**Background**

Chemistry laboratories distil solvents with rotary evaporators. A lift dips a turning glass flask into a bath of warm liquid, which drives the solvent off. We need that bath: an open, electrically heated pan of water or silicone oil, with its own temperature control. It stands on the bench or on the evaporator's flat base. It is filled by pouring, and emptied by tipping when cool and unplugged.

**Goals**

- Set any bath temperature from 20 to 180 °C, show the actual temperature, and hold it within 5 K.
- Accept flasks of 50 to 3,000 ml. The largest is 185 mm across and needs a clear opening of at least 190 mm.
- Hold 4 litres with the level at least 20 mm below the rim, before a flask goes in.
- Heat 4 litres of water from 20 to 60 °C within 12 minutes.
- If the control fails or the pan runs dry, heating must stop and must not restart by itself.
- Liquid spilt over the rim must not reach live parts.

**Constraints**

- Volume: 4,000 a year.
- Size: at most 320 x 320 mm in plan with controls, and 220 mm high.
- Mass: at most 3 kg empty.
- Supply: 230 V, 50/60 Hz, by a detachable cord with an IEC 60320 C13 connector, so the bath carries the matching C14 inlet, rated 10 A.
- Filled with 4 litres, it must neither tip over nor spill when tilted 10 degrees.
- The controls face the user at the front. They must survive a hand leaning on them with 100 N, and the inlet a 150 N push from the connector.
- No finger may reach a live part from outside, the underside included.
- It is wiped with water or ethanol, and never immersed.

---

Heights (z) are in mm above the bench. Every oval is two half rounds about centres 36 mm apart, and "radius" means the radius of those rounds.

**What the liquid, the heat and the hands ask for**

- Heating 4 litres by 40 K takes 4 x 4.19 x 40 = 670 kJ. In 12 minutes that is 930 W before losses. I take 1,400 W, which draws 1,400 / 230 = 6.1 A.
- From 20 to 180 °C an aluminium pan 278 mm long grows 278 x 23.5e-6 x 160 = 1.0 mm.
- Full, the bath weighs 6.61 kg, or 65 N.

**Decisions**

1. **An oval pan, 148 mm deep.** Its straight wall opens from radius 101.5 to 105.5, so 4 litres stand about 105 mm deep, 43 mm under the rim. A round pan of the same width needs about 126 mm of liquid, so its rim stands at 210 mm even with only 20 mm of freeboard. Hot oil stands 18 mm higher in it and climbs another 19 in a 10 degree tilt, which asks for a rim at 64 + 126 + 18 + 19 = 227 mm, over the 220 allowed; the oval stands at 212. A wider one can be lower, but any round pan can turn on its seat and drag its wiring. The oval cannot turn.

2. **Heat from below, through an unpierced pan.** An immersed element needs a joint through the wall or a bracket over the rim. Looped round the wall, an 8 mm tube would leave about 4 mm beside the largest flask. Instead the tubular heater is brazed to a 6 mm aluminium plate, and the plate to the floor.

3. **Aluminium 3003 for the pan, 2 mm thick.** The plate passes 1,400 W through 13,050 mm², or 107 kW/m². That drops about 1 K across 2 mm of aluminium, against about 14 K across stainless steel. A PTFE coat covers the inside and the rim.

4. **A pan that hangs by its rim and is pulled down by a spring.** Screws through the flange would pierce it and fight the growth. A rigid bolt to the base would turn growth in height into force. So the flange rests on an FKM collar on a ledge in the housing, and one shoulder screw pulls the pan down from below.
   - The spring has 1.2 mm wire, 7.8 mm mean diameter and 6 coils: 70,000 x 1.2⁴ / (8 x 7.8³ x 6) = 6.4 N/mm. Pressed from 22 to 15 mm, it gives 45 N.
   - The pan's 0.6 mm growth in depth changes that by only 4 N.
   - The collar leaves 0.65 mm a side round the pan's neck, for 0.5 mm of growth.

5. **Controls in a pod at the front.** Set under the pan, the panel and its board would share the space below the floor with the heater, and push the pan up. The pod keeps the rim at 212. Its panel leans back 25 degrees to face the user.

6. **A plastic wall on a metal floor.** The housing is PBT-GF30 V0, because ledge, inlet hood, pod and screw bosses then come in one piece. The base is cast aluminium. It takes the triac's heat (6.1 A x about 1 V = 6 W) and gives the earth screws metal. A plastic floor would need a separate heat sink. Two arms of the base, each 32 mm wide, reach forward under the pod and carry the front feet. Drips fall between them.

7. **Air up, drips out.** Air enters through the base, rises between pan and housing, and leaves over four weirs in the collar, each about 44 mm long and 2.5 mm high. The weirs lie 0.5 mm above the edge of the pan's turned-down lip. Four notches in the housing let air and drips out. The pod's roof falls forward 1.5 degrees and laps over the panel's top edge.

8. **Three steps against overheating.** The controller limits the plate to 220 °C, and opens a relay if the bath runs over its setting. After such a trip, and after every start, the relay closes only once the user has turned the knob down to its lowest mark and up again, so a power cut can't bring the heat back. Its coil is held through a capacitor by pulses that the controller's program must keep sending, and drops if that hangs. A manual-reset cut-out opens at 240 °C, and a one-shot thermal fuse at 260 °C. Both are in series with the heater and need no electronics. A rod through the grille resets the cut-out.

9. **The bath probe outside the pan.** A probe hung in the liquid gets in the way of flasks and wiping. A pocket brazed to the outer wall avoids that, at some cost in accuracy.

10. **Sheets behind the openings.** A mica shield lies between heater and grille. A polycarbonate baffle covers the outer vents and leaves gaps of about 5 mm outside and 2 mm inside, too narrow for a finger.

**How 4,000 a year are made**

- Pan: annealed, drawn in three stages, trimmed and stamped with its level line. This asks for soft alloy, a large floor radius (48 mm) and walls that open upward.
- Heater plate: laser-cut, drilled and tapped. Tie boss: turned. Probe pocket: sawn from flat bar. All are brazed before the coat goes on.
- Base: pressure die-cast with 1 to 3 degrees of draft on posts and walls and a slide for the inlet window, then drilled and tapped.
- Housing, panel (PC-ABS V0) and knob (ABS): injection moulded, with mostly even walls and slides for the housing's pod and the panel's undercuts.
- Collar and four EPDM feet: pressed in rubber moulds.
- Shield, baffle and display window: cut flat on steel-rule dies.
- Control and power boards: etched FR4, with their parts soldered on. Tie spring: coiled.
- Bought: heater, cut-offs, thermistors, inlet, switch, fuse holder, potentiometer, display, triac and screws.

**Putting it together**

1. Braze pocket, plate, heater and boss to the pan. Coat it, seal the heater's ends, then fit cut-offs and sensors.
2. Fit window, control board, switch and knob to the panel.
3. Fit feet, baffle, inlet, power board, fuse holder and shield to the base.
4. Lay the collar on the housing's ledge, hook in the panel and lower the pan.
5. Plug in the leads while the base stands open beside the housing. Their loops let it come 100 mm off.
6. Close the base, drive five screws from below, then fit the tie spring and its screw.
7. Test earth, insulation and continuity through the cut-offs, and stick on the labels.

**Check against the brief**

- 20 to 180 °C: nine dial marks use 240 of the knob's 280 degrees. Holding oil at 180 °C is estimated at 260 W with the plate just under its limit, so the last degrees come slowly. To be tested. Nothing cools the bath, so it holds 20 °C within 5 K only in a room of up to 25 °C; the buyer must still be asked whether that will do.
- Within 5 K, with the actual temperature on the display: to be tested. In oil the probe may read up to 7 K high, which the controller must correct from the plate's temperature. The probe needs at least 2.3 litres in the pan.
- Flask opening: met, 211 mm at the top of the straight wall. The largest flask, resting on the floor, has 12 mm each side. For the 50 ml flask it isn't shown that the evaporator's neck clears the rim when the flask dips into liquid 43 mm below it; that must be worked out from the evaporator's slant and reach.
- 4 litres, 20 mm below the rim: met, 43 mm with cold water. Oil swells by about 16% up to 180 °C, so 4 litres of it rise by 640,000 / 42,100 = 15.2 mm and stand 42.6 - 15.2 = 27 mm under the rim. Half dipped, the largest flask displaces 1.7 litres, so with it the fill must stay near 3 litres, measured hot, which then stands 26 mm under the rim. Four litres can run over it and scald, so a level line for that flask is pressed 0.3 mm into both long sides of the pan at 3 / 1.16 = 2.6 litres, 72 mm above the floor, which suits oil filled cold. The instructions say what the line is for.
- 12 minutes: met by calculation. Liquid and about 1 kg of metal take 8.4 minutes before losses.
- Heating stops and stays off: missed for a dry pan, and to be tested for a failed control. Both cut-offs stay open once they trip, and the relay waits for the user's hand on the knob. But with the control working, a dry pan may only cycle at the plate's 220 °C limit, and if triac and relay both stay closed, water boils away before the plate reaches 240 °C. The controller must also drop the relay when the pan runs dry at any setting. The signs of a dry pan have to be found by test, while it holds a low setting too, and against as little as 2.3 litres of oil. The model below lacks this, and can't be released without it.
- Spills: to be tested. The collar's ledge is only 1.2 mm wide, so the housing's opening must be moulded true. Drips that run back under the panel can also lie on the roots of the base's arms, less than 3 mm below the joint of panel and base, so the test must wet that joint too.
- Size: met, 279 x 278 x 212 mm. Mass: met, 2.61 kg.
- Supply: met, 6.1 A through a 10 A inlet.
- 10 degree tilt: met by calculation. The liquid rises 128 x tan 10° = 23 mm at the far end, under the 43 mm available with cold water, about 39 with hot, and 27 with hot oil. Hot oil sets the rim's height: 15 mm lower, the rim would leave it only 12 mm, and it would spill. Weight at z 120 shifts 21 mm, the liquid's run to one side adds a few more, and no edge between the feet lies nearer the middle than 57 mm.
- 100 N on the controls and 150 N on the inlet: strength to be tested; against tipping, the 100 N is met by calculation, even with an empty bath. Front feet only 57 mm ahead of the middle, as far as the rear ones stand behind it, would leave the knob's middle 89 mm ahead of them, and a downward push of about 25 x 57 / 89 = 16 N there would rock the empty bath forward. So the base's arms carry the front feet 135 mm ahead of the middle: tipping it empty takes about 25 x 135 / 22 = 153 N, even on the knob's front edge, 157 mm ahead. On the panel's corner below the switch, 14.4 mm outside the line between two feet, it takes 25 x 62 / 14.4 = 107 N about the feet's middles, and 25 x 67 / 9.4 = 178 N about the edge of their treads, 5 mm further out, which leaves room for a centre of gravity somewhat off the middle. With the bath full, an arm bears up to (100 x 207 + 65 x 57) / 192 = 127 N. It is weakest 28 mm behind its foot, where the slot for the panel's toe takes 11 of its 32 mm: there it bends with 127 x 28 / (21 x 3² / 6) = 113 MPa, about seven tenths of what the casting yields at. What the slot's sharp corners add has still to be worked out.
- Fingers: met on size. The widest way to live parts, under the baffle's ends, is 8 mm high, and the standard test finger is 12 mm across.
- Wiping: the coated pan and closed pod roof suit it. To be tested with ethanol.
- 4,000 a year: met by the processes above.

Three more weak spots remain. A shelf in the pod, which carries a screw boss, comes within about 3 mm of the pan's lower curve, while the wall below the collar keeps nearly 10 mm. The pan's lip hangs only about 1 mm above the housing's top edge. Both places, and the outer wall, must be measured at 180 °C. The tie boss is soft after brazing, so its screw must be tightened lightly.

design.py (build123d, millimetres) builds the pieces and their assembly, and ends with product, the parts list, where each made piece names the folder of its shop programs. Its other words: bodies: what moves as one, the first standing still; joins: how the copies of a body hold; joints: a tree, each at 0 in the pose drawn; holds_by: the pair that keeps a setting, or hand, or load; flexible: thin and springy; stops: copies that meet at the end of a range; followers: pushed along until they touch; springs: their two ends; order: each copy with the way it comes from, and how far; show: about six seconds of the product at work; pushed: stays until it is moved on; yearly: how many are made in a year; spec: the ratings, loads, sizes and flows of such a product; harnesses: wires and cables with their ends, holds and runs, cut to length; fills: oil, gas, sand, potting or vacuum in a vessel, not drawn. Part 1 of 2:

FILE: design.py
"""Heating bath for a rotary evaporator: 4 litres (5.8 to the brim), 230 V, 1400 W, 20 to 180 C."""
from functools import cache
from math import copysign, cos, radians, sin, tan

from build123d import *


# Plan: every oval is two half rounds about x = -END and x = END. Rows are (radius, z).
END = 18

# Housing
WALL, DRAFT = 3, 0.6
SKIRT_Z, SEAT_Z, KNEE_Z, SHOULDER_Z, TOP_Z = 8, 17.5, 74, 204, 206
KNEE_R, TOP_R, WARNING_Z = 118, 121.5, 177
SKIN = [(106, SKIRT_Z), (109.5, 38), (KNEE_R, KNEE_Z), (TOP_R, SHOULDER_Z), (119.5, TOP_Z)]
FLARE = (TOP_R - KNEE_R) / (SHOULDER_Z - KNEE_Z)
LEDGE_Z, LEDGE_R = 194, (117, 118.2)  # the rim collar stands on it
ROOM = [(103.2, SEAT_Z), *((r - WALL, z) for r, z in SKIN[1:3]), (116.2, 113), *((r, LEDGE_Z) for r in LEDGE_R), (TOP_R - WALL, SHOULDER_Z), (118.6, TOP_Z)]
NOTCH_Z, NOTCH_FLOOR, NOTCH_ANGLES = 199, 50, (48, 132, 237, 303)
HOOD_W, HOOD_CLEAR, HOOD_Z = 43, 36.6, 43.5
POD_X, POD_W, POD_BACK, ROOF_Z, ROOF_T, ROOF_FALL = -36, 128, 58, 79.3, 2.5, 1.5
EAVE_Y, EAVE_Z = 128.5, 77.5  # the roof laps over the panel's top edge
MOUNT_Y, MOUNT_Z = 85, 58  # a tie mount in the pod
LOW_SCREWS, HIGH_SCREWS = [(108, 0), (-108, 0), (-30, -91)], [(0, 102), (-89, 102)]
POST_Z, BOSS_H, PILOT_D = 50, 16, 3.4

# Pan, heater and what sits under them
PAN_T, PAN_FLOOR, PAN_TOP = 2, 64, 212
PAN_LINE = [(0, PAN_FLOOR), (101.5, PAN_FLOOR), (105.5, 200.5), (110, 204), (110.3, PAN_TOP), (120.8, PAN_TOP), (121, 207)]
PAN_RADII = [48, 4, 3, 3.5, 3]
LEVEL_Z, LEVEL_R = 135.7, 103.6  # 2.6 litres, and the wall's radius there
COLLAR_WIDEST_Z, COLLAR_TOP = 205, PAN_TOP - PAN_T + 0.2  # drawn uncompressed
COLLAR = [(115.7, LEDGE_Z), (LEDGE_R[1], LEDGE_Z), (118.5, COLLAR_WIDEST_Z), (117.2, 207), (117.2, COLLAR_TOP), (114, COLLAR_TOP), (112.8, 208), (112.8, COLLAR_WIDEST_Z), (115.6, 200)]
WEIR_R, WEIR_Z, WEIR_ANGLE = 114.8, 207.5, 22
PLATE_R, PLATE_T = 54, 6
PLATE_Z = PAN_FLOOR - PAN_T - PLATE_T
HEATER_D, HEATER_X, HEATER_Y, LEG_X, LEG_Y = 8, 62, 44, 16, 62
HEATER_Z = PLATE_Z - 3
TAB_Y, EARTH_TAB = LEG_Y + 7, (HEATER_X + 8, 0, -1)
SENSOR_AT, STUD_D, STUD_L, SENSOR_L = (-48, 19), 4, 5, 6
DISCS = CUT_OUT_AT, FUSE_AT = (-26.5, 10), (26.5, 10)  # the cut-out lies over a cell of the grille
DISC_H, DISC_TABS, FLANGE_PITCH, FLANGE_T = 13, 12, 24, 0.8
DISC_SCREWS = [(x + way * FLANGE_PITCH / 2, y) for x, y in DISCS for way in (-1, 1)]
PLATE_TAPS = [(STUD_D, SENSOR_AT), *((3, at) for at in DISC_SCREWS)]
POCKET_AT, POCKET, PROBE_D, PROBE_X = (-10, 121), (15, 15, 6), 3, 1.5
SET_SCREW, SET_THREAD, SET_DRILL = (3, 6), 10, 12
BOSS_D, BOSS_L, SPIGOT_D, SPIGOT_L, SPIGOT_PLAY, TIE_THREAD, TIE_DRILL = 14, 13, 8, 5, 0.2, 12, 15.5
SHOULDER_D, SHOULDER_L, TIE_TIP = 6, 25, 9.5  # ISO 7379 shoulder screw, M5
SPRING_WIRE, SPRING_D, SPRING_COILS, SPRING_FREE, SPRING_L = 1.2, 9, 6, 22, 15  # pulls the pan down with 45 N
SPRING_Z = PLATE_Z - BOSS_L - SHOULDER_L

# Base
BASE_Z, BASE_R, BASE_FRONT, CAST_DRAFT, ROOT_R, HEAD_FLOOR = 5, 104.5, 112, 1.5, 0.9, 4
VENT_R = (77.5, 95)
VENTS = [(7, 31), (49, 62), (65, 79), (149, 173), (187, 211), (229, 241), (244, 257), (276, 283), (285, 292), (294, 301), (303, 310), (329, 353)]
GRILLE_R, GRILLE_X, GRILLE_W, GRILLE_PITCH, GRILLE_ROWS = 64.5, 26.5, 13, 16, [(4, 33.5), (37, 70)]
RING_R, RING_Z, CHANNEL_X, WEB_Y, BRACE_X = 67.5, 31, 16.5, 17, 15.9
FEET, FOOT_HOLE = [(-86, -57), (86, -57), (POD_X - 54, 135), (POD_X + 54, 135)], 6
ARM_W, ARM_FRONT = 32, 144  # two arms under the pod carry the front feet
TOES_X, TOE_Y, TOE_W = (16, -76), 107, 10
INLET_Y, INLET_Z, INLET_CUT, TONGUE_Z = -109, 27.5, (27.5, 20), 13  # panel cut-out of an IEC 60320 C14 inlet
INLET_T = 2.5  # the panel thickness that its barbs are made for
INLET_PINS = [(7, 2, 0), (-7, 2, 0), (0, -2, 3)]  # live, neutral and the longer earth: 4 x 2, 14 apart
SHIELD_R, SHIELD_T, SHIELD_SCREWS = 70, 2, [(-CHANNEL_X, 52), (CHANNEL_X, -52)]
SHIELD_HOLES = [(17, (0, 0)), (6, CUT_OUT_AT), *((3.5, at) for at in SHIELD_SCREWS)]  # the tie's post, the way to the reset button
TIE_POST_Z = SPRING_Z + SPRING_L + HEAD_FLOOR
BLOCK_AT, BLOCK, POLE_X, FUSE_D, FUSE_L, FUSE_Z, BLOCK_TABS, BLOCK_FLOOR = (29.5, -85), (24, 29, 4), 6, 5.2, 20, 9.5, 12.5, 2  # for two 5 x 20 fuses
POLES = [(BLOCK_AT[0] + way * POLE_X, BLOCK_AT[1]) for way in (-1, 1)]
BLOCK_SCREW = POLES[0]
BAFFLE_R, BAFFLE_T, BAFFLE_ENDS, BAFFLE_SCREWS = (71, 98), 1.5, (87, 135), [(29, 91), *((x, y) for x in (-76, 76) for y in (-49, 49))]
BRIDGE_R, BRIDGE_ANGLES = 88, (-40, 40, 142)  # a cable tie goes round the web between two holes
BRIDGE_HOLES = [(copysign(END, cos(a)) + r * cos(a), r * sin(a)) for a in map(radians, BRIDGE_ANGLES) for r in (BRIDGE_R - 4, BRIDGE_R + 4)]
BAFFLE_HOLES = [*((5, at) for at in LOW_SCREWS), *((3.5, at) for at in BAFFLE_SCREWS + POLES), *((4, at) for at in BRIDGE_HOLES)]
RIM_Z, STAND_Z, EARTH_Z = 13.5, SEAT_Z - BAFFLE_T, 20
EARTHS, WASHER_T, LUG_T = [(-7, -25), (16.5, 97.5)], 0.5, 0.8
TAPS = {3: (2.5, 8.2, 9.2), 4: (3.3, 10, 11.5)}  # thread: drill, depth of thread, depth of drill

# Control panel: x to the user's right, y up the face, z out of it
LEAN, PANEL_H, PANEL_T, TOP_BEVEL, FLOOR_L, FLOOR_W = 25, 55, 2.5, 1.4, 43, 121
FLOOR_T, FLOOR_END_T = 3, 2.5
KEY_FRONT, KEY_BACK, KEY_PLAY = -24.5, -35, 0.2  # the floor keys into each cheek
PANEL = Plane((POD_X, 150, 28.5), x_dir=(-1, 0, 0), z_dir=(0, cos(radians(LEAN)), sin(radians(LEAN))))
SWITCH_AT, SWITCH_CUT, SWITCH_TABS, ROCK = (-50, 30), (13.2, 19.4), (7, 9), 24
DISPLAY_AT, DISPLAY, WINDOW, WINDOW_T, WINDOW_R = (-14, 33.5), (44, 17), (48, 21), 1, 1.5
KNOB_AT, LAMPS_AT, DIAL_R, SWEEP = (36, 26), [(34, 50), (44, 50)], 14.5, 280
DIAL_FROM, DIAL_STEP, DIAL_TICKS = -45, 30, 9
SLOT_GROUPS, SLOT_PITCH = [(-43.5, 6), (0, 4), (43.5, 6)], 5.2
HOOKS_X, HOOK_W, HOOK_Y, HOOK_L, HOOK_GAP, HOOK_PLAY = (-55, 55), 10, 47, 3.6, 2.65, 0.5
GUSSET_X, GUSSET_T, GUSSET_TOP = 59.3, 2.3, 5
KNOB_D, KNOB_H, KNOB_TOP, KNOB_GAP = 22, 14, 2, 1
HUB_Z, SHAFT_D, SHAFT_FLAT, SHAFT_L, CLIP_T, CLIP_L = 5, 6, 1.5, 25, 0.3, 6

# Inside the mains switch, about the rocker's pivot: each pole has a sprung plunger on a see-saw contact blade
BLADES_X, BLADE_Z, BLADE_TILT, BLADE_W, BLADE_T = (-3, 3), -10, 10, 3, 0.5
CRADLE_Y, WING_Y, WING_Z = 3.3, 7, 3.1
ROCKER_Z, GUIDE, BORE_D, BORE_Z, PLUNGER_D, PLUNGER_L = -2.5, (3.8, 4.35, 8), 2.5, 1.5, 2.4, 5
CLICK_WIRE, CLICK_D, CLICK_FREE, CLICK_RATE = 0.3, 2.2, 8.5, 1.5
NOSE_Z = (BLADE_Z * cos(radians(BLADE_TILT)) + BLADE_T + PLUNGER_D / 2) / cos(radians(ROCK / 2 + BLADE_TILT))
PLUNGER_Z = NOSE_Z - PLUNGER_D / 2 + PLUNGER_L

# Boards
BOARD_T, BOARD_DEPTH = 1.6, 12
CONTROL_OUTLINE = [(-40, 5), (57.5, 5), (57.5, 53), (-40, 53)]
POT_LUGS = [(-KNOB_AT[0], KNOB_AT[1] + way * 4.4) for way in (-1, 1)]
CONTROL_SCREWS = [(-34, 11), (53, 11), (-34, 48.5), (22, 48.5)]
POWER_AT = (-94, 71)
POWER_OUTLINE = [(0, 0), (112, 0), (112, 21), (86, 21), (86, 34), (13.5, 34), (13.5, 21), (0, 21)]
POWER_SCREWS, POWER_TIE, POWER_REST = [(5, 10), (108, 7.5)], (108, 15), (78, 22)
TRIAC_X, TRIAC_HOLE_Y, TRIAC_LEGS, TRIAC_TAB = 88, -13, [(2.54, 3), (0, 9.5), (-2.54, 3)], 1.3  # TO-220, its middle leg set forward
*POWER_POSTS, REST_AT, TRIAC_AT = [(POWER_AT[0] + x, POWER_AT[1] + y) for x, y in (*POWER_SCREWS, POWER_REST, (TRIAC_X, TRIAC_HOLE_Y))]

UP = (Align.CENTER, Align.CENTER, Align.MIN)
DOWN = (Align.CENTER, Align.CENTER, Align.MAX)


def oval(section):
    """A section in the XZ plane, run round the oval plan."""
    start = section.rotate(Axis.Z, -90).translate((END, 0, 0))
    half = Solid.revolve(start, 180, Axis((END, 0, 0), (0, 0, 1))).fuse(Solid.extrude(start, (-2 * END, 0, 0)))
    return half.fuse(half.rotate(Axis.Z, 180)).clean()


def ring(rows):
    return oval(Face(Wire.make_polygon([(r, 0, z) for r, z in rows])))


def tub(rows):
    return ring([(0, rows[0][1]), *rows, (0, rows[-1][1])])


def drafted(x, y, width, depth, z0, z1, draft):
    """A block about (x, y), of that size at z0, which narrows toward z1."""
    less = 2 * abs(z1 - z0) * tan(radians(draft))
    return Solid.make_loft([Wire.make_rect(width - d, depth - d, Plane((x, y, z))) for z, d in ((z0, 0), (z1, less))], ruled=True)


def post(x, y, d, z0, z1, draft):
    """A round post, of that diameter at z0, which narrows toward z1."""
    high = abs(z1 - z0)
    return Solid.make_cone(d / 2, d / 2 - high * tan(radians(draft)), high, Plane((x, y, z0), z_dir=(0, 0, z1 - z0)))


def sector(r0, r1, angle):
    return Face.revolve(Edge.make_line((r0, 0), (r1, 0)), angle, Axis.Z)


def on_round(angle):
    """The middle of the half round on that side, with x pointing outward at the angle."""
    return Location((END if cos(radians(angle)) > 0 else -END, 0, 0), (0, 0, angle))


def upper_r(z):
    return KNEE_R + FLARE * (z - KNEE_Z)


ROOF = Plane((POD_X, 124, ROOF_Z)).rotated((-ROOF_FALL, 0, 0))
EAVE = Plane((POD_X, 124, EAVE_Z)).rotated((1, 0, 0))
POD_FRONT = PANEL.offset(-PANEL_T)
POD_FLOOR = Plane(PANEL.origin, x_dir=PANEL.x_dir, z_dir=PANEL.y_dir)


def hood(inset, width, z0):
    """The upper wall, carried on down at the rear."""
    wall = tub([(upper_r(z) - inset, z) for z in (z0, KNEE_Z)])
    return wall & drafted(0, -110, width, 30, KNEE_Z, z0, DRAFT)


def hood_channel():
    return hood(WALL, HOOD_CLEAR + 0.6, HOOD_Z)


def hood_mouth():
    return drafted(0, -110, HOOD_CLEAR + 0.8, 30, SKIRT_Z, HOOD_Z, DRAFT)


def pod_block(front):
    return drafted(POD_X, (POD_BACK + front) / 2, POD_W + 0.6, front - POD_BACK, ROOF_Z + 3, SKIRT_Z, DRAFT)


def pod():
    with BuildPart() as part:
        add(pod_block(160))
        split(bisect_by=POD_FRONT, keep=Keep.BOTTOM)
        split(bisect_by=POD_FLOOR, keep=Keep.TOP)
        add(pod_block(EAVE_Y).split(EAVE, Keep.TOP))
        split(bisect_by=ROOF, keep=Keep.BOTTOM)
        with BuildSketch(Plane(PANEL.location * Plane.YZ.location)):  # seats of the floor's keys
            Polygon((0, KEY_FRONT + KEY_PLAY), (FLOOR_T, KEY_FRONT + KEY_PLAY), (FLOOR_T, KEY_BACK - KEY_PLAY), (0, KEY_BACK - 1.9), align=None)
        extrude(amount=POD_W, both=True, mode=Mode.SUBTRACT)
    return part.part


def pod_room():
    return drafted(POD_X, POD_BACK + 50, POD_W - 5, 104, SKIRT_Z, ROOF_Z - ROOF_T, DRAFT)


def notches():
    with BuildPart() as part:
        for angle in NOTCH_ANGLES:
            with BuildSketch(Plane(on_round(angle) * Plane.YZ.offset(100).location)):
                with Locations((0, NOTCH_Z)):
                    Trapezoid(NOTCH_FLOOR + 16, 10, 51, rotation=180, align=(Align.CENTER, Align.MAX))
            extrude(amount=30)
    return part.part


@cache
def make_housing():
    with BuildPart() as part:
        add(tub(SKIN))
        add(hood(0, HOOD_W, SKIRT_Z))
        add(pod())
        add(tub([(ROOM[0][0] + 0.2, SKIRT_Z), *ROOM]), mode=Mode.SUBTRACT)
        add([hood_channel(), hood_mouth(), pod_room(), notches()], mode=Mode.SUBTRACT)
        with Locations(*(on_round(a) * Pos(TOP_R - 2.4, 0, NOTCH_Z) for a in NOTCH_ANGLES)):
            Cone(0.7, 0.6, 1.2, align=UP)
        with Locations((0, INLET_Y + 0.5, HOOD_Z)):  # closes the hood over the inlet's wall
            Box(HOOD_CLEAR + 2, 6.5, 2, align=(Align.CENTER, Align.MAX, Align.MIN))
        inside = tub([(r + WALL / 2, z) for r, z in ROOM[:3]])
        for (x, y), way in zip(LOW_SCREWS, (0, 180, 262)):  # bosses tied to the wall
            add(post(x, y, 9, SEAT_Z, SEAT_Z + BOSS_H, 1))
            add(Location((x, y), way) * drafted(12, 0, 18, 2.4, SEAT_Z, SEAT_Z + BOSS_H - 2, DRAFT) & inside)
            add(post(x, y, PILOT_D, SEAT_Z + BOSS_H, SEAT_Z, 0.3), mode=Mode.SUBTRACT)
        with BuildSketch(Plane.XY.offset(ROOF_Z - ROOF_T)):  # shelf for the middle boss
            with Locations((HIGH_SCREWS[0][0], HIGH_SCREWS[0][1] + 5.5)):
                SlotCenterToCenter(11, 10, rotation=90)
        extrude(amount=ROOF_T)
        for x, y in HIGH_SCREWS:
            add(post(x, y, 8.6, ROOF_Z - ROOF_T, POST_Z, DRAFT))
            add(post(x, y, PILOT_D, POST_Z, ROOF_Z - 3, 0.3), mode=Mode.SUBTRACT)
        with BuildSketch(POD_FRONT):  # lips for the panel's hooks
            with Locations(*((x, HOOK_Y + HOOK_PLAY) for x in HOOKS_X)):
                Trapezoid(HOOK_W + 5.5, 8.5, 80, rotation=180, align=(Align.CENTER, Align.MAX))
        extrude(amount=-2.5)
    return part.part


def make_collar():
    """The black ring behind the notches. It carries and centres the pan, keeps its heat off the housing, and seals on the ledge.
    Spills stay outside it and drain by the notches; warm air leaves over a weir at each, above the edge of the pan's lip."""
    with BuildPart() as part:
        add(ring(COLLAR))
        with BuildSketch(Plane.XZ, mode=Mode.PRIVATE) as vent:
            Polygon((110, LEDGE_Z), (WEIR_R, LEDGE_Z), (WEIR_R, WEIR_Z), (TOP_R, WEIR_Z), (TOP_R, PAN_TOP), (110, PAN_TOP), align=None)
        with Locations(*(on_round(a - WEIR_ANGLE / 2) for a in NOTCH_ANGLES)):
            add(Solid.revolve(vent.sketch.face(), WEIR_ANGLE, Axis.Z), mode=Mode.SUBTRACT)
    return part.part


@cache
def make_pan():
    with BuildPart() as part:
        with BuildSketch(Plane.XZ, mode=Mode.PRIVATE) as section:
            with BuildLine():
                FilletPolyline(*PAN_LINE, radius=PAN_RADII)
                offset(amount=PAN_T, side=Side.RIGHT)
            make_face()
        add(oval(section.sketch.face()))
        with Locations((0, 0, LEVEL_Z)):  # the level line, 0.3 deep in both long sides
            Box(30, 2 * LEVEL_R + 0.6, 0.8, mode=Mode.SUBTRACT)
    return part.part


def make_heater_plate():
    """Spreads the heat over the pan's floor, and carries the cut-offs and a sensor"""
    with BuildPart() as part:
        with BuildSketch():
            SlotCenterToCenter(2 * END, 2 * PLATE_R)
            Circle(SPIGOT_D / 2, mode=Mode.SUBTRACT)
        extrude(amount=PLATE_T)
        for d, at in PLATE_TAPS:
            with Locations(at):
                Hole(d / 2)
    return part.part


def make_tie_boss():
    """The sprung tie pulls the pan down by it. It hangs clear of the base, so heights may vary and grow"""
    with BuildPart() as part:
        Cylinder(BOSS_D / 2, BOSS_L, align=UP)
        Cylinder((SPIGOT_D - SPIGOT_PLAY) / 2, BOSS_L + SPIGOT_L, align=UP)
        chamfer(part.edges().group_by(Axis.Z)[0] + part.edges().group_by(Axis.Z)[-1], 0.5)
        Cylinder(2.5, TIE_THREAD, align=UP, mode=Mode.SUBTRACT)
        Cylinder(2.1, TIE_DRILL - 1.3, align=UP, mode=Mode.SUBTRACT)
    return part.part


def make_tie_spring():
    with BuildPart() as part:
        Cylinder(SPRING_D / 2, SPRING_L, align=UP)
        Hole(SPRING_D / 2 - SPRING_WIRE)
    return part.part


def make_tie_screw():
    """Its shoulder seats on the boss and sets the spring's length"""
    with BuildPart() as part:
        add(make_screw(SHOULDER_D, SHOULDER_L, 10, 4.5, socket=3))
        Cylinder(2.5, SHOULDER_L + TIE_TIP, align=DOWN)
    return part.part


def make_sensor_pocket():
    """Holds the bath's probe against the pan's wall, 90 mm from the heater plate"""
    wide, high, thick = POCKET
    with BuildPart() as part:
        Box(wide, high, thick, align=UP)
        with Locations(Plane((PROBE_X, high / 2, thick / 2), z_dir=(0, 1, 0))):
            Hole((PROBE_D + 0.1) / 2)
        with Locations(Plane((-wide / 2, 0, thick / 2), z_dir=(-1, 0, 0))):
            Hole(SET_SCREW[0] / 2, SET_THREAD)
            Hole(TAPS[3][0] / 2, SET_DRILL)
    return part.part


def make_probe():
    """The thermistor that the bath is controlled by"""
    with BuildPart() as part:
        Cylinder(PROBE_D / 2, POCKET[1], rotation=(90, 0, 0))
    return part.part


def make_heater():
    """One loop, flattened where it is brazed"""
    half = [(LEG_X, LEG_Y), (LEG_X, HEATER_Y), (HEATER_X, HEATER_Y), (HEATER_X, -HEATER_Y)]
    with BuildPart() as part:
        with BuildLine() as path:
            FilletPolyline(*half, *((-x, y) for x, y in half[::-1]), radius=[11, 33, 33, 33, 33, 11])
        with BuildSketch(Plane((LEG_X, LEG_Y, 0), z_dir=(0, -1, 0))):
            Circle(HEATER_D / 2)
        sweep(path=path.wire())
        split(bisect_by=Plane.XY.offset(PLATE_Z - HEATER_Z), keep=Keep.BOTTOM)
        for side in (-1, 1):  # end seal, cold pin and 6.3 x 0.8 tab
            with Locations(Plane((side * LEG_X, LEG_Y, 0), z_dir=(0, 1, 0))):
                Cylinder(2.5, 3, align=UP)
                Cylinder(1.2, TAB_Y - LEG_Y, align=UP)
            with Locations((side * (LEG_X + 4), TAB_Y, 0)):
                Box(12, 0.8, 6.3)
        with Locations(EARTH_TAB):  # welded to the sheath
            Box(10, 0.8, 6.3)
    return part.part


def make_disc(button=False):
    """A half-inch bimetal disc in a ceramic body, with two 6.3 x 0.8 tabs that its two-hole flange aims"""
    with BuildPart() as part:
        with BuildSketch():
            SlotCenterToCenter(FLANGE_PITCH, 8)
            Circle(9)
            with GridLocations(FLANGE_PITCH, 0, 2, 1):
                Circle(1.7, mode=Mode.SUBTRACT)
        extrude(amount=-FLANGE_T)
        Cylinder(8, DISC_H, align=DOWN)
        with Locations((0, 0, -DISC_TABS)):
            Box(6.3, 30, 0.8)
        if button:  # stays off until it is pressed with a rod, through grille and shield
            Cylinder(2, DISC_H + 5, align=DOWN)
    return part.part


def make_sensor():
    """A thermistor in an M4 stud, by which the controller keeps the heater plate under 220 C"""
    with BuildPart() as part:
        Cylinder(STUD_D / 2, STUD_L, align=UP)
        with BuildSketch():
            RegularPolygon(4, 6, major_radius=False)
        extrude(amount=-SENSOR_L)
    return part.part


def base_plan(r, inset, front=BASE_FRONT):
    with BuildSketch() as plan:
        SlotCenterToCenter(2 * END, 2 * r)
        with Locations((POD_X, front)):
            Rectangle(POD_W - 2 * inset, front - 52, align=(Align.CENTER, Align.MAX))
    return plan.sketch


def base_openings():
    grid = [(GRILLE_X + column * GRILLE_PITCH, way * (low + high) / 2, high - low) for column in range(4) for low, high in GRILLE_ROWS for way in (-1, 1)]
    with BuildSketch() as cells:
        for x, y, length in grid:
            if y > -30:
                with Locations((x, y)):
                    Rectangle(GRILLE_W, length)
        with Locations((8, 0)):
            Circle(50, mode=Mode.SUBTRACT)
        for x, y, length in grid:
            with Locations((-x, y)):
                Rectangle(GRILLE_W, length)
        SlotCenterToCenter(2 * END, 2 * GRILLE_R, mode=Mode.INTERSECT)
    with BuildSketch() as openings:
        add([cell for cell in cells.faces() if cell.area > 50])
        for start, stop in VENTS:
            with Locations(on_round(start)):
                add(sector(*VENT_R, stop - start))
        fillet(openings.vertices(), 1.5)
    cores = extrude(openings.sketch, amount=SKIRT_Z - BASE_Z, dir=(0, 0, 1), mode=Mode.PRIVATE).translate((0, 0, BASE_Z))
    return [core.draft(core.faces().sort_by(Axis.Z)[1:-1], Plane.XY.offset(BASE_Z), 3) for core in cores.solids()]


SCREW_POSTS = [(x, y, STAND_Z) for x, y in LOW_SCREWS] + [(x, y, POST_Z) for x, y in HIGH_SCREWS]
BASE_TAPS = [(x, y, STAND_Z, 3) for x, y in [*POWER_POSTS, *BAFFLE_SCREWS, BLOCK_SCREW, TRIAC_AT]] + [(x, y, RING_Z, 3) for x, y in SHIELD_SCREWS] + [(x, y, EARTH_Z, 4) for x, y in EARTHS]


def counterbores():
    """What the fixed half of the die sinks into the underside."""
    slope = 2 * tan(radians(CAST_DRAFT))
    bores = [post(x, y, d + slope * (z - HEAD_FLOOR - BASE_Z), BASE_Z, z - HEAD_FLOOR, CAST_DRAFT) for x, y, z, d in [*((*p, 8.2) for p in SCREW_POSTS), (0, 0, TIE_POST_Z, SPRING_D + 0.7)]]
    return [*bores, drafted(0, INLET_Y - 2, 31, 5, SKIRT_Z, TONGUE_Z - 2.5, 3)]


def base_rim():
    """The upstand inside the housing, cut down under the panel's floor"""
    r = ROOM[0][0] - 0.1
    with BuildPart() as room:
        add([tub([(r - 3, SKIRT_Z), (r - 2.7, RIM_Z)]), drafted(POD_X, BASE_FRONT - 32.5, POD_W - 11, 60, RIM_Z, SKIRT_Z, 3)])
        chamfer(room.edges().group_by(Axis.Z)[0], ROOT_R)
    with BuildPart() as part:
        with BuildSketch(Plane.XY.offset(SKIRT_Z)):
            add(base_plan(r, 2.9))
        extrude(amount=RIM_Z - SKIRT_Z, taper=3)
        add(room.part, mode=Mode.SUBTRACT)
        with Locations(PANEL):
            Box(POD_W, 20, FLOOR_L + 4, align=(Align.CENTER, Align.MIN, Align.MAX), mode=Mode.SUBTRACT)
    return part.part


@cache
def base_casting():
    channel = 2 * RING_R + 5
    with BuildPart() as part:
        add(ring([(RING_R - 1.7, SKIRT_Z), (RING_R + 1.7, SKIRT_Z), (RING_R + 1, RING_Z), (RING_R - 1, RING_Z)]))
        Box(2 * CHANNEL_X, channel, 2 * RING_Z, mode=Mode.SUBTRACT)
        for side in (-1, 1):  # a web across each grille
            add(drafted(side * CHANNEL_X, 0, 3.3, channel, SKIRT_Z, RING_Z, CAST_DRAFT))
            add(drafted(side * (CHANNEL_X + 33.5), WEB_Y, 68, 3.3, SKIRT_Z, RING_Z, CAST_DRAFT))
        add([post(x, y, d + (z - SKIRT_Z) / 20, SKIRT_Z, z, CAST_DRAFT) for x, y, z, d in [*((*p, 13) for p in SCREW_POSTS), (0, 0, TIE_POST_Z, 14.5)]])
        add([post(x, y, 2 * d + (z - SKIRT_Z) / 20, SKIRT_Z, z, CAST_DRAFT) for x, y, z, d in [*BASE_TAPS, (*REST_AT, STAND_Z, 2)]])
        with BuildSketch(Plane.XY.offset(SKIRT_Z)):  # leads the triac's 6 W into the base
            with Locations((TRIAC_AT[0], TRIAC_AT[1] + 3.5)):
                RectangleRounded(9, 15, 2)
        extrude(amount=STAND_Z - SKIRT_Z, taper=CAST_DRAFT)
        with BuildSketch(Plane.XY.offset(BASE_Z)) as plate:
            add(base_plan(BASE_R, 1.5, ARM_FRONT))
            with Locations((POD_X, BASE_FRONT)):  # open between the arms, where drips fall
                Rectangle(POD_W - 3 - 2 * ARM_W, 60, align=(Align.CENTER, Align.MIN), mode=Mode.SUBTRACT)
            fillet(plate.vertices().group_by(Axis.Y)[-1] + plate.vertices().group_by(Axis.Y)[-2], 6)
        extrude(amount=SKIRT_Z - BASE_Z)
        top = part.faces().filter_by_position(Axis.Z, SKIRT_Z, SKIRT_Z)
        fillet(set(top.edges()) - set(top.sort_by(SortBy.AREA)[-1].outer_wire().edges()), ROOT_R)
        add(base_rim())
        with BuildSketch(Plane.YZ):  # tongue and wall for the inlet; the wall leans by its draft, and so is evenly thick
            wall = [(INLET_Y + t - (z - INLET_Z) * tan(radians(CAST_DRAFT)), z) for t, z in ((INLET_T, TONGUE_Z), (INLET_T, HOOD_Z - 1), (0, HOOD_Z - 1), (0, TONGUE_Z + 0.4))]
            Polygon((-116, SKIRT_Z), (-BASE_R + 2, SKIRT_Z), (-BASE_R + 1.7, TONGUE_Z), *wall, (-115.8, TONGUE_Z), align=None)
        add(extrude(amount=30, both=True, mode=Mode.PRIVATE) & drafted(0, -110, HOOD_CLEAR, 40, SKIRT_Z, HOOD_Z, 1))
        with BuildSketch(Plane.YZ, mode=Mode.PRIVATE) as brace:  # one at each side of the inlet
            Polygon((INLET_Y + 2, TONGUE_Z), (INLET_Y + 8.4, TONGUE_Z), (INLET_Y + 2, HOOD_Z - 1), align=None)
        for side in (-1, 1):
            add(extrude(brace.sketch, amount=30, both=True, mode=Mode.PRIVATE) & drafted(side * BRACE_X, INLET_Y, 3.3, 30, TONGUE_Z, HOOD_Z, CAST_DRAFT))
        with Locations((0, INLET_Y, INLET_Z)):
            Box(INLET_CUT[0], 6, INLET_CUT[1], mode=Mode.SUBTRACT)
        add(counterbores(), mode=Mode.SUBTRACT)
        add([post(x, y, d, z, z - HEAD_FLOOR, 3) for x, y, z, d in [*((*p, 5.2) for p in SCREW_POSTS), (0, 0, TIE_POST_Z, SHOULDER_D + 1)]], mode=Mode.SUBTRACT)
        add(base_openings(), mode=Mode.SUBTRACT)
        with BuildSketch(Plane.XY.offset(BASE_Z)):
            with Locations(*((x, TOE_Y) for x in TOES_X)):
                RectangleRounded(TOE_W + 1, 3, 0.4)
            with Locations(*FEET):
                Circle(FOOT_HOLE / 2)
        extrude(amount=SKIRT_Z - BASE_Z, mode=Mode.SUBTRACT)
    return part.part


@cache
def make_base():
    with BuildPart() as part:
        add(base_casting())
        for d, (drill, thread_depth, drill_depth) in TAPS.items():
            with Locations(*(tap[:3] for tap in BASE_TAPS if tap[3] == d)):
                Cylinder(d / 2, thread_depth, align=DOWN, mode=Mode.SUBTRACT)
                Cylinder(drill / 2, drill_depth, align=DOWN, mode=Mode.SUBTRACT)
    return part.part


def make_foot():
    with BuildPart() as part:
        with BuildSketch(Plane.XZ):
            Polygon((0, 0), (5, 0), (5.5, 0.5), (5.7, 3.5), (8.5, 3.8), (8.5, BASE_Z), (FOOT_HOLE / 2 + 0.1, BASE_Z), (FOOT_HOLE / 2 + 0.1, SKIRT_Z), (FOOT_HOLE / 2 + 0.8, SKIRT_Z), (2, SKIRT_Z + 4), (0, SKIRT_Z + 4), align=None)
        revolve(axis=Axis.Z)
    return part.part


def make_shield():
    with BuildPart() as part:
        with BuildSketch():
            SlotCenterToCenter(2 * END, 2 * SHIELD_R)
            for d, at in SHIELD_HOLES:
                with Locations(at):
                    Circle(d / 2, mode=Mode.SUBTRACT)
        extrude(amount=SHIELD_T)
    return part.part


def make_baffle():
    """The black sheet behind the outer vents: air passes round its edge, a finger can't."""
    right, left = BAFFLE_ENDS
    with BuildPart() as part:
        with BuildSketch():
            with Locations(Location((END, 0), -90)):
                add(sector(*BAFFLE_R, right + 90))
            with Locations(on_round(left)):
                add(sector(*BAFFLE_R, 270 - left))
            with Locations((0, -sum(BAFFLE_R) / 2)):
                Rectangle(2 * END, BAFFLE_R[1] - BAFFLE_R[0])
            for d, at in BAFFLE_HOLES:
                with Locations(at):
                    Circle(d / 2, mode=Mode.SUBTRACT)
        extrude(amount=BAFFLE_T)
    return part.part


def panel_slots():
    """The perforated screen behind the slots is moulded with them"""
    with BuildPart() as part:
        with BuildSketch(Plane.XZ):
            for x, count in SLOT_GROUPS:
                with Locations((x, -17)), GridLocations(SLOT_PITCH, 0, count, 1):
                    Rectangle(2.6, 16)
        extrude(amount=-0.7)
        with BuildSketch(Plane.XZ):
            for x, count in SLOT_GROUPS:
                with Locations((x, -17)), GridLocations(SLOT_PITCH, 4, count, 4):
                    Circle(1.1)
        extrude(amount=-FLOOR_T)
    return part.part


TOE = [tuple(PANEL.to_local_coords(Vector(0, TOE_Y + dy, z)))[1:] for dy, z in ((1.3, 9.1), (1.2, BASE_Z + 0.2), (-1.2, BASE_Z + 0.2), (-1.3, 9.9))]


@cache
def make_panel():
    back = -PANEL_T - HOOK_GAP
    throat = [(HOOK_Y + HOOK_L, back), (HOOK_Y, back + 0.1), (HOOK_Y, -PANEL_T)]
    with BuildPart() as part:
        with BuildSketch():
            RectangleRounded(POD_W, PANEL_H, 0.8, align=(Align.CENTER, Align.MIN))
        extrude(amount=-PANEL_T)
        with BuildSketch(Plane.YZ):  # the top edge falls outward, under the roof's eave
            Polygon((PANEL_H - TOP_BEVEL, 0), (PANEL_H, -PANEL_T), (PANEL_H, 0), align=None)
        extrude(amount=POD_W, both=True, mode=Mode.SUBTRACT)
        with BuildSketch(Plane.YZ) as floor:
            Polygon((0, -PANEL_T), (0, -FLOOR_L), (FLOOR_END_T, -FLOOR_L), (FLOOR_T, -PANEL_T), align=None)
        extrude(amount=FLOOR_W / 2, both=True)
        keys = Box(POD_W, 10, KEY_FRONT - KEY_BACK, align=UP, mode=Mode.PRIVATE).translate((0, 0, KEY_BACK))
        add(extrude(floor.sketch, amount=POD_W / 2 - 0.5, both=True, mode=Mode.PRIVATE) & keys)
        add(panel_slots(), mode=Mode.SUBTRACT)
        with BuildSketch(Plane.YZ, mode=Mode.PRIVATE) as gusset:  # ties each hook to the floor, whose end rests on the base's rim
            Polygon((1, -PANEL_T), (1, -FLOOR_L), (FLOOR_END_T, -FLOOR_L), (HOOK_Y + HOOK_L, back - GUSSET_TOP), *throat, align=None)
        for side in (-1, 1):
            add(extrude(gusset.sketch, amount=POD_W, both=True, mode=Mode.PRIVATE) & drafted(side * GUSSET_X, 0, GUSSET_T, 3 * PANEL_H, -PANEL_T, -FLOOR_L, 0.5))
        for x in TOES_X:  # toes that stand in the base's slots
            with BuildSketch(Plane.YZ.offset(POD_X - x)):
                Polygon((0, -FLOOR_L), *TOE, (FLOOR_END_T, -FLOOR_L), align=None)
            extrude(amount=TOE_W / 2, both=True)
        for x in HOOKS_X:  # hooks behind the housing's lips
            with BuildSketch(Plane.YZ.offset(x)):
                Polygon((HOOK_Y - 2.2, -PANEL_T), (HOOK_Y - 2, back - 2), (HOOK_Y + HOOK_L, back - 1.8), *throat, align=None)
            extrude(amount=HOOK_W / 2, both=True)
        for x, y in CONTROL_SCREWS:
            add(post(x, y, 6, -PANEL_T, -BOARD_DEPTH, DRAFT))
            add(post(x, y, 2.5, -BOARD_DEPTH, -PANEL_T, DRAFT), mode=Mode.SUBTRACT)
        with BuildSketch():
            with Locations(SWITCH_AT):
                Rectangle(*SWITCH_CUT)
            with Locations(DISPLAY_AT):
                RectangleRounded(*DISPLAY, 0.5)
            with Locations(KNOB_AT):
                Circle(SHAFT_D / 2 + 0.6)
            with Locations(*LAMPS_AT):
                Circle(1.65)
        extrude(amount=-PANEL_T, mode=Mode.SUBTRACT)
        with BuildSketch():  # the dial: an arc, and a tick for each 20 C
            with Locations(Location(KNOB_AT, DIAL_FROM)):
                add(sector(DIAL_R - 0.5, DIAL_R + 0.5, DIAL_STEP * (DIAL_TICKS - 0.5)))
                with PolarLocations(DIAL_R + 0.7, DIAL_TICKS, 0, DIAL_STEP * DIAL_TICKS):
                    Rectangle(2.4, 0.7)
        extrude(amount=-0.3, mode=Mode.SUBTRACT)
    return part.part


def make_window():
    with BuildPart() as part:
        with BuildSketch():
            RectangleRounded(*WINDOW, WINDOW_R)
        extrude(amount=WINDOW_T)
    return part.part


def d_section(less):
    """A 6 mm potentiometer shaft, 4.5 over its flat."""
    with BuildSketch() as section:
        Circle(SHAFT_D / 2 - less)
        with Locations((0, less - SHAFT_FLAT)):
            Rectangle(2 * SHAFT_D, SHAFT_D, align=(Align.CENTER, Align.MAX), mode=Mode.SUBTRACT)
    return section.sketch


def knob_hollow():
    return post(0, 0, KNOB_D - 3.8, 0, KNOB_H - KNOB_TOP, 4)


@cache
def make_knob():
    hub = KNOB_H - KNOB_TOP - HUB_Z
    with BuildPart() as part:
        add(post(0, 0, KNOB_D, 0, KNOB_H, 4))
        fillet(part.edges().sort_by(Axis.Z)[-1], 1)
        with PolarLocations(KNOB_D / 2 - 0.7, 12, 90):
            Cone(1.3, 0.95, KNOB_H - 1.5, align=UP)
        add(knob_hollow(), mode=Mode.SUBTRACT)
        with BuildSketch(Plane.XY.offset(KNOB_H - KNOB_TOP)):
            add(d_section(-1.6 - CLIP_T))
        extrude(amount=-hub, taper=1)
        with BuildSketch(Plane.XY.offset(HUB_Z)):  # seat of the spring clip
            add(d_section(-0.06 - CLIP_T))
        extrude(amount=hub, taper=0.55, mode=Mode.SUBTRACT)
        with BuildSketch(Plane.XY.offset(KNOB_H)):
            Circle(8.5)
            Circle(8, mode=Mode.SUBTRACT)
            with Locations((0, 6)):
                Rectangle(0.8, 4.4)
        extrude(amount=-0.3, mode=Mode.SUBTRACT)
    return part.part


def make_knob_clip():
    """A slit, D-shaped spring sleeve: two barbs bite into the knob, and a leaf presses on the shaft's flat"""
    with BuildPart() as part:
        with BuildSketch():
            add(d_section(-0.02 - CLIP_T))
            add(d_section(-0.02), mode=Mode.SUBTRACT)
            Rectangle(0.8, SHAFT_D, align=(Align.CENTER, Align.MIN), mode=Mode.SUBTRACT)
        extrude(amount=CLIP_L)
        with BuildSketch(Plane.YZ):
            Polygon((-SHAFT_FLAT - 0.1, 0.5), (-SHAFT_FLAT + 0.2, CLIP_L / 2), (-SHAFT_FLAT - 0.1, CLIP_L - 0.5), align=None)
        extrude(amount=1.5, both=True)
        with BuildSketch(Plane.XZ):
            Polygon((SHAFT_D / 2 + 0.1, 2), (SHAFT_D / 2 + CLIP_T + 0.3, 2), (SHAFT_D / 2 + 0.1, 4), align=None)
            mirror(about=Plane.YZ)
        extrude(amount=0.6, both=True)
    return part.part


def make_potentiometer():
    """Its pins and lugs are left off"""
    with BuildPart() as part:
        Box(9.8, 11, 6.8, align=UP)
        with Locations((0, 0, 2)):
            Cylinder(SHAFT_D / 2 + 0.03, 5, align=UP, mode=Mode.SUBTRACT)
    return part.part


def make_shaft():
    with BuildPart() as part:
        with Locations((0, 0, 2)):
            Cylinder(SHAFT_D / 2, 11, align=UP)
        with BuildSketch(Plane.XY.offset(13)):
            add(d_section(0))
        extrude(amount=SHAFT_L - 13)
    return part.part


def make_display():
    """On its header and a spacer; the pins are left off"""
    with BuildPart() as part:
        with Locations((0, 0, 4.5)):
            Box(*WINDOW, 3.5, align=UP)
        with GridLocations(WINDOW[0] - 4, 0, 2, 1):
            Box(2.5, 10, 4.5, align=UP)
    return part.part


def make_lamp():
    """On its spacer; the leads are left off"""
    with BuildPart() as part:
        Cylinder(2, 8.2, align=UP)
        Cylinder(1.5, BOARD_DEPTH + 0.4, align=UP)
        fillet(part.edges().sort_by(Axis.Z)[-1], 1.3)
    return part.part


def make_switch():
    """Snap-in frame for a 19.2 x 13 cut-out, with four 4.8 x 0.8 tabs."""
    end, floor, ridge = 8.2, -12, ROCKER_Z / cos(radians(ROCK / 2))
    eaves = ridge - end * tan(radians(ROCK / 2))
    with BuildPart() as part:
        Box(15, 21, 2, align=UP)
        chamfer(part.edges().group_by(Axis.Z)[-1], 0.6)
        Box(13, 19.2, 14, align=DOWN)
        with BuildSketch(Plane.YZ):
            Polygon((-10.1, -PANEL_T), (-9.6, -7), (9.6, -7), (10.1, -PANEL_T), align=None)
        extrude(amount=3, both=True)
        with Locations((0, 0, floor)):
            Box(10.4, 2 * end, 15, align=UP, mode=Mode.SUBTRACT)
        with BuildSketch(Plane.YZ):  # the wall between the poles; the rocker stops on its two slopes
            Polygon((-end, floor), (end, floor), (end, eaves), (0, ridge), (-end, eaves), align=None)
        extrude(amount=0.6, both=True)
        with Locations(*((x, 0, BLADE_Z) for x in BLADES_X)):  # each blade's rest, and its fulcrum and fixed contact, which lead to the tabs
            with Locations((0, 0, -0.2)):
                Box(BLADE_W, 1.6, BLADE_Z - floor, align=DOWN)
            Cylinder(BLADE_T, BLADE_W, rotation=(0, 90, 0), mode=Mode.SUBTRACT)
            with Locations(*(Rot(-way * BLADE_TILT, 0, 0) * Pos(0, way * (WING_Y - 0.6), WING_Z) for way in (-1, 1))):
                Box(BLADE_W, 1.2, 5, align=DOWN)
        with Locations((0, 0, -14)), GridLocations(*SWITCH_TABS, 2, 2):
            Box(0.8, 4.8, 7, align=DOWN)
        Cylinder(1.05, 12, rotation=(0, 90, 0), mode=Mode.SUBTRACT)
    return part.part


def make_rocker():
    with BuildPart() as part:
        with BuildSketch(Plane.YZ):
            with BuildLine():
                ThreePointArc((-7, 3.8), (0, 3), (7, 3.8))
                Polyline((7, 3.8), (7.7, 0), (6, ROCKER_Z), (-6, ROCKER_Z), (-7.7, 0), (-7, 3.8))
            make_face()
        extrude(amount=5, both=True)
        Cylinder(1, 11.8, rotation=(0, 90, 0))
        with Locations(*((x, 0) for x in BLADES_X)):  # guides for the plungers and their springs
            Box(*GUIDE, align=DOWN)
            with Locations((0, 0, BORE_Z)):
                Cylinder(BORE_D / 2, BORE_Z + GUIDE[2], align=DOWN, mode=Mode.SUBTRACT)
    return part.part


def make_plunger():
    """Climbs the tilted blade against its spring, and tips it over as it crosses the fulcrum"""
    with BuildPart() as part:
        Cylinder(PLUNGER_D / 2, PLUNGER_L - PLUNGER_D / 2, align=DOWN)
        with Locations((0, 0, PLUNGER_D / 2 - PLUNGER_L)):
            Sphere(PLUNGER_D / 2)
    return part.part


def make_plunger_spring():
    """Seated between the end of the rocker's bore and the plunger"""
    with BuildPart() as part:
        Cylinder(CLICK_D / 2, BORE_Z - PLUNGER_Z, align=UP)
        Hole(CLICK_D / 2 - CLICK_WIRE)
    return part.part


def make_contact_blade():
    """A cradle with two wings, which rocks on a bead. Should a contact stick, the plunger's guide forces it over by its flank"""
    with BuildPart() as part:
        with BuildSketch(Plane.YZ):
            Rectangle(2 * (CRADLE_Y + BLADE_T), WING_Z, align=UP[1:])
            Circle(BLADE_T)
            with Locations((0, WING_Z)):
                Rectangle(2 * WING_Y, BLADE_T, align=UP[1:])
            with Locations((0, BLADE_T)):
                Rectangle(2 * CRADLE_Y, WING_Z, align=UP[1:], mode=Mode.SUBTRACT)
        extrude(amount=BLADE_W / 2, both=True)
    return part.part


def make_inlet():
    """IEC 60320 C14; z points out of the panel."""
    with BuildPart() as part:
        with BuildSketch():
            RectangleRounded(33, 25, 1.5)
        extrude(amount=3)
        Box(INLET_CUT[0] - 0.2, INLET_CUT[1] - 0.2, 17, align=DOWN)
        with BuildSketch(Plane.YZ):
            Polygon((-10.5, -INLET_T), (-9.9, -9), (9.9, -9), (10.5, -INLET_T), align=None)
        extrude(amount=5, both=True)
        with BuildSketch(Plane.XY.offset(3)) as mouth:
            Rectangle(24.4, 16.4)
            chamfer(mouth.vertices().group_by(Axis.Y)[0], 4.5)
            fillet(mouth.vertices().group_by(Axis.Y)[-1], 2.5)
        extrude(amount=-17, mode=Mode.SUBTRACT)
        with Locations(*((x, y) for x, y, _ in INLET_PINS)):
            Box(2, 4, 40, mode=Mode.SUBTRACT)
    return part.part


def make_inlet_pin():
    with BuildPart() as part:
        with Locations((0, 0, -2)):
            Box(2, 4, 18, align=DOWN)
        chamfer(part.edges().group_by(Axis.Z)[-1], 0.6)
        with Locations((0, 0, -20)):
            Box(0.8, 6.3, 8, align=DOWN)
    return part.part


def make_board(outline, screws, lugs=()):
    with BuildPart() as part:
        with BuildSketch() as sketch:
            Polygon(*outline, align=None)
            fillet(sketch.vertices(), 1)
            with Locations(*screws):
                Circle(1.6, mode=Mode.SUBTRACT)
            for at in lugs:
                with Locations(at):
                    SlotOverall(2.1, 1.8, mode=Mode.SUBTRACT)
        extrude(amount=BOARD_T)
    return part.part


def make_control_board():
    """Its z points away from the panel, so x runs to the user's left."""
    return make_board([(-x, y) for x, y in CONTROL_OUTLINE[::-1]], [(-x, y) for x, y in CONTROL_SCREWS], POT_LUGS)


def make_power_board():
    return make_board(POWER_OUTLINE, [*POWER_SCREWS, POWER_TIE])


def make_triac():
    """An insulated TO-220, about the hole in its tab; its legs end at the board's face"""
    body_end = -TRIAC_HOLE_Y - 0.3
    with BuildPart() as part:
        with Locations((0, body_end)):
            Box(10, 15.5, TRIAC_TAB, align=(Align.CENTER, Align.MAX, Align.MIN))
            Box(10, 9, 4.5, align=(Align.CENTER, Align.MAX, Align.MIN))
        Hole(1.85)
        for x, y in TRIAC_LEGS:
            with Locations((x, y - TRIAC_HOLE_Y + 0.6, BOARD_T)):
                Box(0.8, 1.2, 1.3, align=(Align.CENTER, Align.MAX, Align.MIN))
                with Locations((0, 0, 0.8)):
                    Box(0.8, y + 1, 0.5, align=(Align.CENTER, Align.MAX, Align.MIN))
    return part.part

def make_fuse_block():
    """Two poles, each with two clips and two 6.3 x 0.8 tabs; one screw holds it and a peg keeps it from turning"""
    with BuildPart() as part:
        with BuildSketch():
            RectangleRounded(*BLOCK[:2], 2)
        extrude(amount=BLOCK[2])
        Box(1.2, BLOCK[1], FUSE_Z + 4, align=UP)
        with GridLocations(2 * POLE_X, FUSE_L - 4.5, 2, 2):
            Box(FUSE_D + 1, 4, FUSE_Z + 1.4, align=UP)
        with Locations((0, 0, FUSE_Z)), GridLocations(2 * POLE_X, 0, 2, 1):
            Cylinder(FUSE_D / 2, FUSE_L, rotation=(90, 0, 0), mode=Mode.SUBTRACT)
        with GridLocations(2 * POLE_X, 2 * BLOCK_TABS, 2, 2):
            Box(6.3, 0.8, BLOCK[2] + 9, align=UP)
        with Locations((-POLE_X, 0, BLOCK[2])):
            CounterBoreHole(1.7, 3.2, BLOCK[2] - BLOCK_FLOOR, BLOCK[2])
        with Locations((POLE_X, 0)):
            Cylinder(1.6, BAFFLE_T, align=DOWN)
    return part.part


def make_fuse():
    with BuildPart() as part:
        Cylinder(FUSE_D / 2 - 0.2, FUSE_L, rotation=(90, 0, 0))
        with GridLocations(0, FUSE_L - 5, 1, 2):
            Cylinder(FUSE_D / 2, 5, rotation=(90, 0, 0))
    return part.part


def make_tie_mount():
    with BuildPart() as part:
        Box(10, 10, 4.5, align=UP)
        with Locations((0, 0, 1.2)):
            Box(10, 4, 2, align=UP, mode=Mode.SUBTRACT)
    return part.part


def make_warning_label():
    with BuildPart() as part:
        with BuildSketch() as sketch:
            RegularPolygon(15.5, 3, rotation=90)
            fillet(sketch.vertices(), 1)
        extrude(amount=0.2)
    return part.part


def make_rating_label():
    (r0, z0), (r1, z1) = SKIN[:2]
    low, high = [(r0 + (r1 - r0) * (z - z0) / (z1 - z0), z) for z in (10, 27)]
    with BuildPart() as part:
        with BuildSketch(Plane.XZ):
            Polygon(low, (low[0] + 0.2, low[1]), (high[0] + 0.2, high[1]), high, align=None)
        revolve(axis=Axis.Z, revolution_arc=26)
    return part.part


def make_screw(d, length, head, high, socket=0):
    """A pan head with a cross recess, or a cap head with that hexagon socket."""
    with BuildPart() as part:
        Cylinder(head / 2, high, align=UP)
        fillet(part.edges().sort_by(Axis.Z)[-1], high * (0.1 if socket else 0.55))
        Cylinder(d / 2, length, align=DOWN)
        with BuildSketch(Plane.XY.offset(high)):
            if socket:
                RegularPolygon(socket / 2, 6, major_radius=False)
            else:
                with PolarLocations(0, 2, angular_range=180):
                    Rectangle(head * 0.55, d / 4)
        extrude(amount=-high * 0.6, mode=Mode.SUBTRACT)
    return part.part


def make_set_screw():
    with BuildPart() as part:
        Cylinder(SET_SCREW[0] / 2, SET_SCREW[1], align=DOWN)
        chamfer(part.edges().sort_by(Axis.Z)[0], 0.35)
        with BuildSketch():
            RegularPolygon(0.75, 6, major_radius=False)
        extrude(amount=-2, mode=Mode.SUBTRACT)
    return part.part


def make_washer():
    """Its teeth are left off"""
    with BuildPart() as part:
        Cylinder(4, WASHER_T, align=UP)
        Hole(2.15)
    return part.part


def on_panel(at, z=0):
    return PANEL.location * Pos(*at, z)


FLIP = Rot(0, 180, 0)
INLET = Plane((0, INLET_Y, INLET_Z), x_dir=(1, 0, 0), z_dir=(0, -1, -tan(radians(CAST_DRAFT)))).location
PAN_WALL = Edge.make_line(*((POCKET_AT[0], r, z) for r, z in PAN_LINE[1:3]))
ON_WALL = Plane(PAN_WALL @ ((POCKET_AT[1] - PAN_FLOOR) / (PAN_LINE[2][1] - PAN_FLOOR)), x_dir=(-1, 0, 0), z_dir=(PAN_WALL % 0).cross(Vector(1, 0, 0))).offset(PAN_T)
PROBE = ON_WALL.location * Pos(PROBE_X, -2, POCKET[2] / 2)
ON_CHEEK = Plane((POD_X - POD_W / 2 + 2.5 + (MOUNT_Z - SKIRT_Z) * tan(radians(DRAFT)), MOUNT_Y, MOUNT_Z), x_dir=(tan(radians(DRAFT)), 0, 1), z_dir=(1, 0, -tan(radians(DRAFT)))).location
COLD = Rot(0, 0, SWEEP / 2)  # the knob at its lowest setting
OFF = on_panel(SWITCH_AT) * Rot(ROCK / 2, 0, 0)  # the rocker, switched off
PLUNGERS = [OFF * Pos(x, 0, PLUNGER_Z) for x in BLADES_X]
BLADES = [on_panel(SWITCH_AT) * Pos(x, 0, BLADE_Z) * Rot(-BLADE_TILT, 0, 0) for x in BLADES_X]

if __name__ == "__main__":
    housing, collar, pan, heater_plate, tie_boss, sensor_pocket = make_housing(), make_collar(), make_pan(), make_heater_plate(), make_tie_boss(), make_sensor_pocket()
    base, foot, shield, baffle, panel, window, knob = make_base(), make_foot(), make_shield(), make_baffle(), make_panel(), make_window(), make_knob()
    lamp, inlet_pin, fuse, washer = make_lamp(), make_inlet_pin(), make_fuse(), make_washer()
    plunger, plunger_spring, contact_blade = make_plunger(), make_plunger_spring(), make_contact_blade()
    case_screw, panel_screw = make_screw(3.9, 16, 7.4, 3.2), make_screw(2.9, 9.5, 5.5, 2.4)
    disc_screw, m3_screw, m4_screw = make_screw(3, 6, 5.6, 2.4), make_screw(3, 8, 5.6, 2.4), make_screw(4, 8, 8, 3.1)
    assembly = Compound(children=[
        Location() * base,  # Base-1
        Location() * housing,  # Housing-1
        Location() * pan,  # Pan-1
        Location() * collar,  # Rim collar-1
        Pos(0, 0, PLATE_Z) * heater_plate,  # Heater plate-1
        Pos(0, 0, PLATE_Z - BOSS_L) * tie_boss,  # Tie boss-1
        Pos(0, 0, HEATER_Z) * make_heater(),  # Heater-1
        Pos(*CUT_OUT_AT, PLATE_Z) * make_disc(button=True),  # Thermal cut-out-1
        Pos(*FUSE_AT, PLATE_Z) * make_disc(),  # Thermal fuse-1
        *[Pos(x, y, PLATE_Z - FLANGE_T) * FLIP * disc_screw for x, y in DISC_SCREWS],  # Flange screw
        Pos(*SENSOR_AT, PLATE_Z) * make_sensor(),  # Sensor-1
        ON_WALL.location * sensor_pocket,  # Sensor pocket-1
        PROBE * make_probe(),  # Bath probe-1
        ON_WALL.location * Pos(PROBE_X - PROBE_D / 2 - SET_SCREW[1], 0, POCKET[2] / 2) * Rot(0, -90, 0) * make_set_screw(),  # Probe screw-1
        *[Pos(x, y, EARTH_Z) * washer for x, y in EARTHS],  # Toothed washer
        *[Pos(x, y, EARTH_Z + WASHER_T + LUG_T) * m4_screw for x, y in EARTHS],  # Earth screw
        *[Pos(x, y) * foot for x, y in FEET],  # Foot
        Pos(0, 0, STAND_Z) * baffle,  # Vent baffle-1
        *[Pos(x, y, SEAT_Z) * m3_screw for x, y in BAFFLE_SCREWS],  # Baffle screw
        Pos(0, 0, RING_Z) * shield,  # Heat shield-1
        *[Pos(x, y, RING_Z + SHIELD_T) * m3_screw for x, y in SHIELD_SCREWS],  # Shield screw
        INLET * make_inlet(),  # Inlet-1
        *[INLET * Pos(*at) * inlet_pin for at in INLET_PINS],  # Inlet pin
        ON_CHEEK * make_tie_mount(),  # Tie mount-1
        Pos(*BLOCK_AT, SEAT_Z) * make_fuse_block(),  # Fuse block-1
        Pos(*BLOCK_SCREW, SEAT_Z + BLOCK_FLOOR) * m3_screw,  # Block screw-1
        *[Pos(x, y, SEAT_Z + FUSE_Z) * fuse for x, y in POLES],  # Mains fuse
        Pos(*POWER_AT, STAND_Z) * make_power_board(),  # Power board-1
        *[Pos(x, y, STAND_Z + BOARD_T) * m3_screw for x, y in POWER_POSTS],  # Board screw
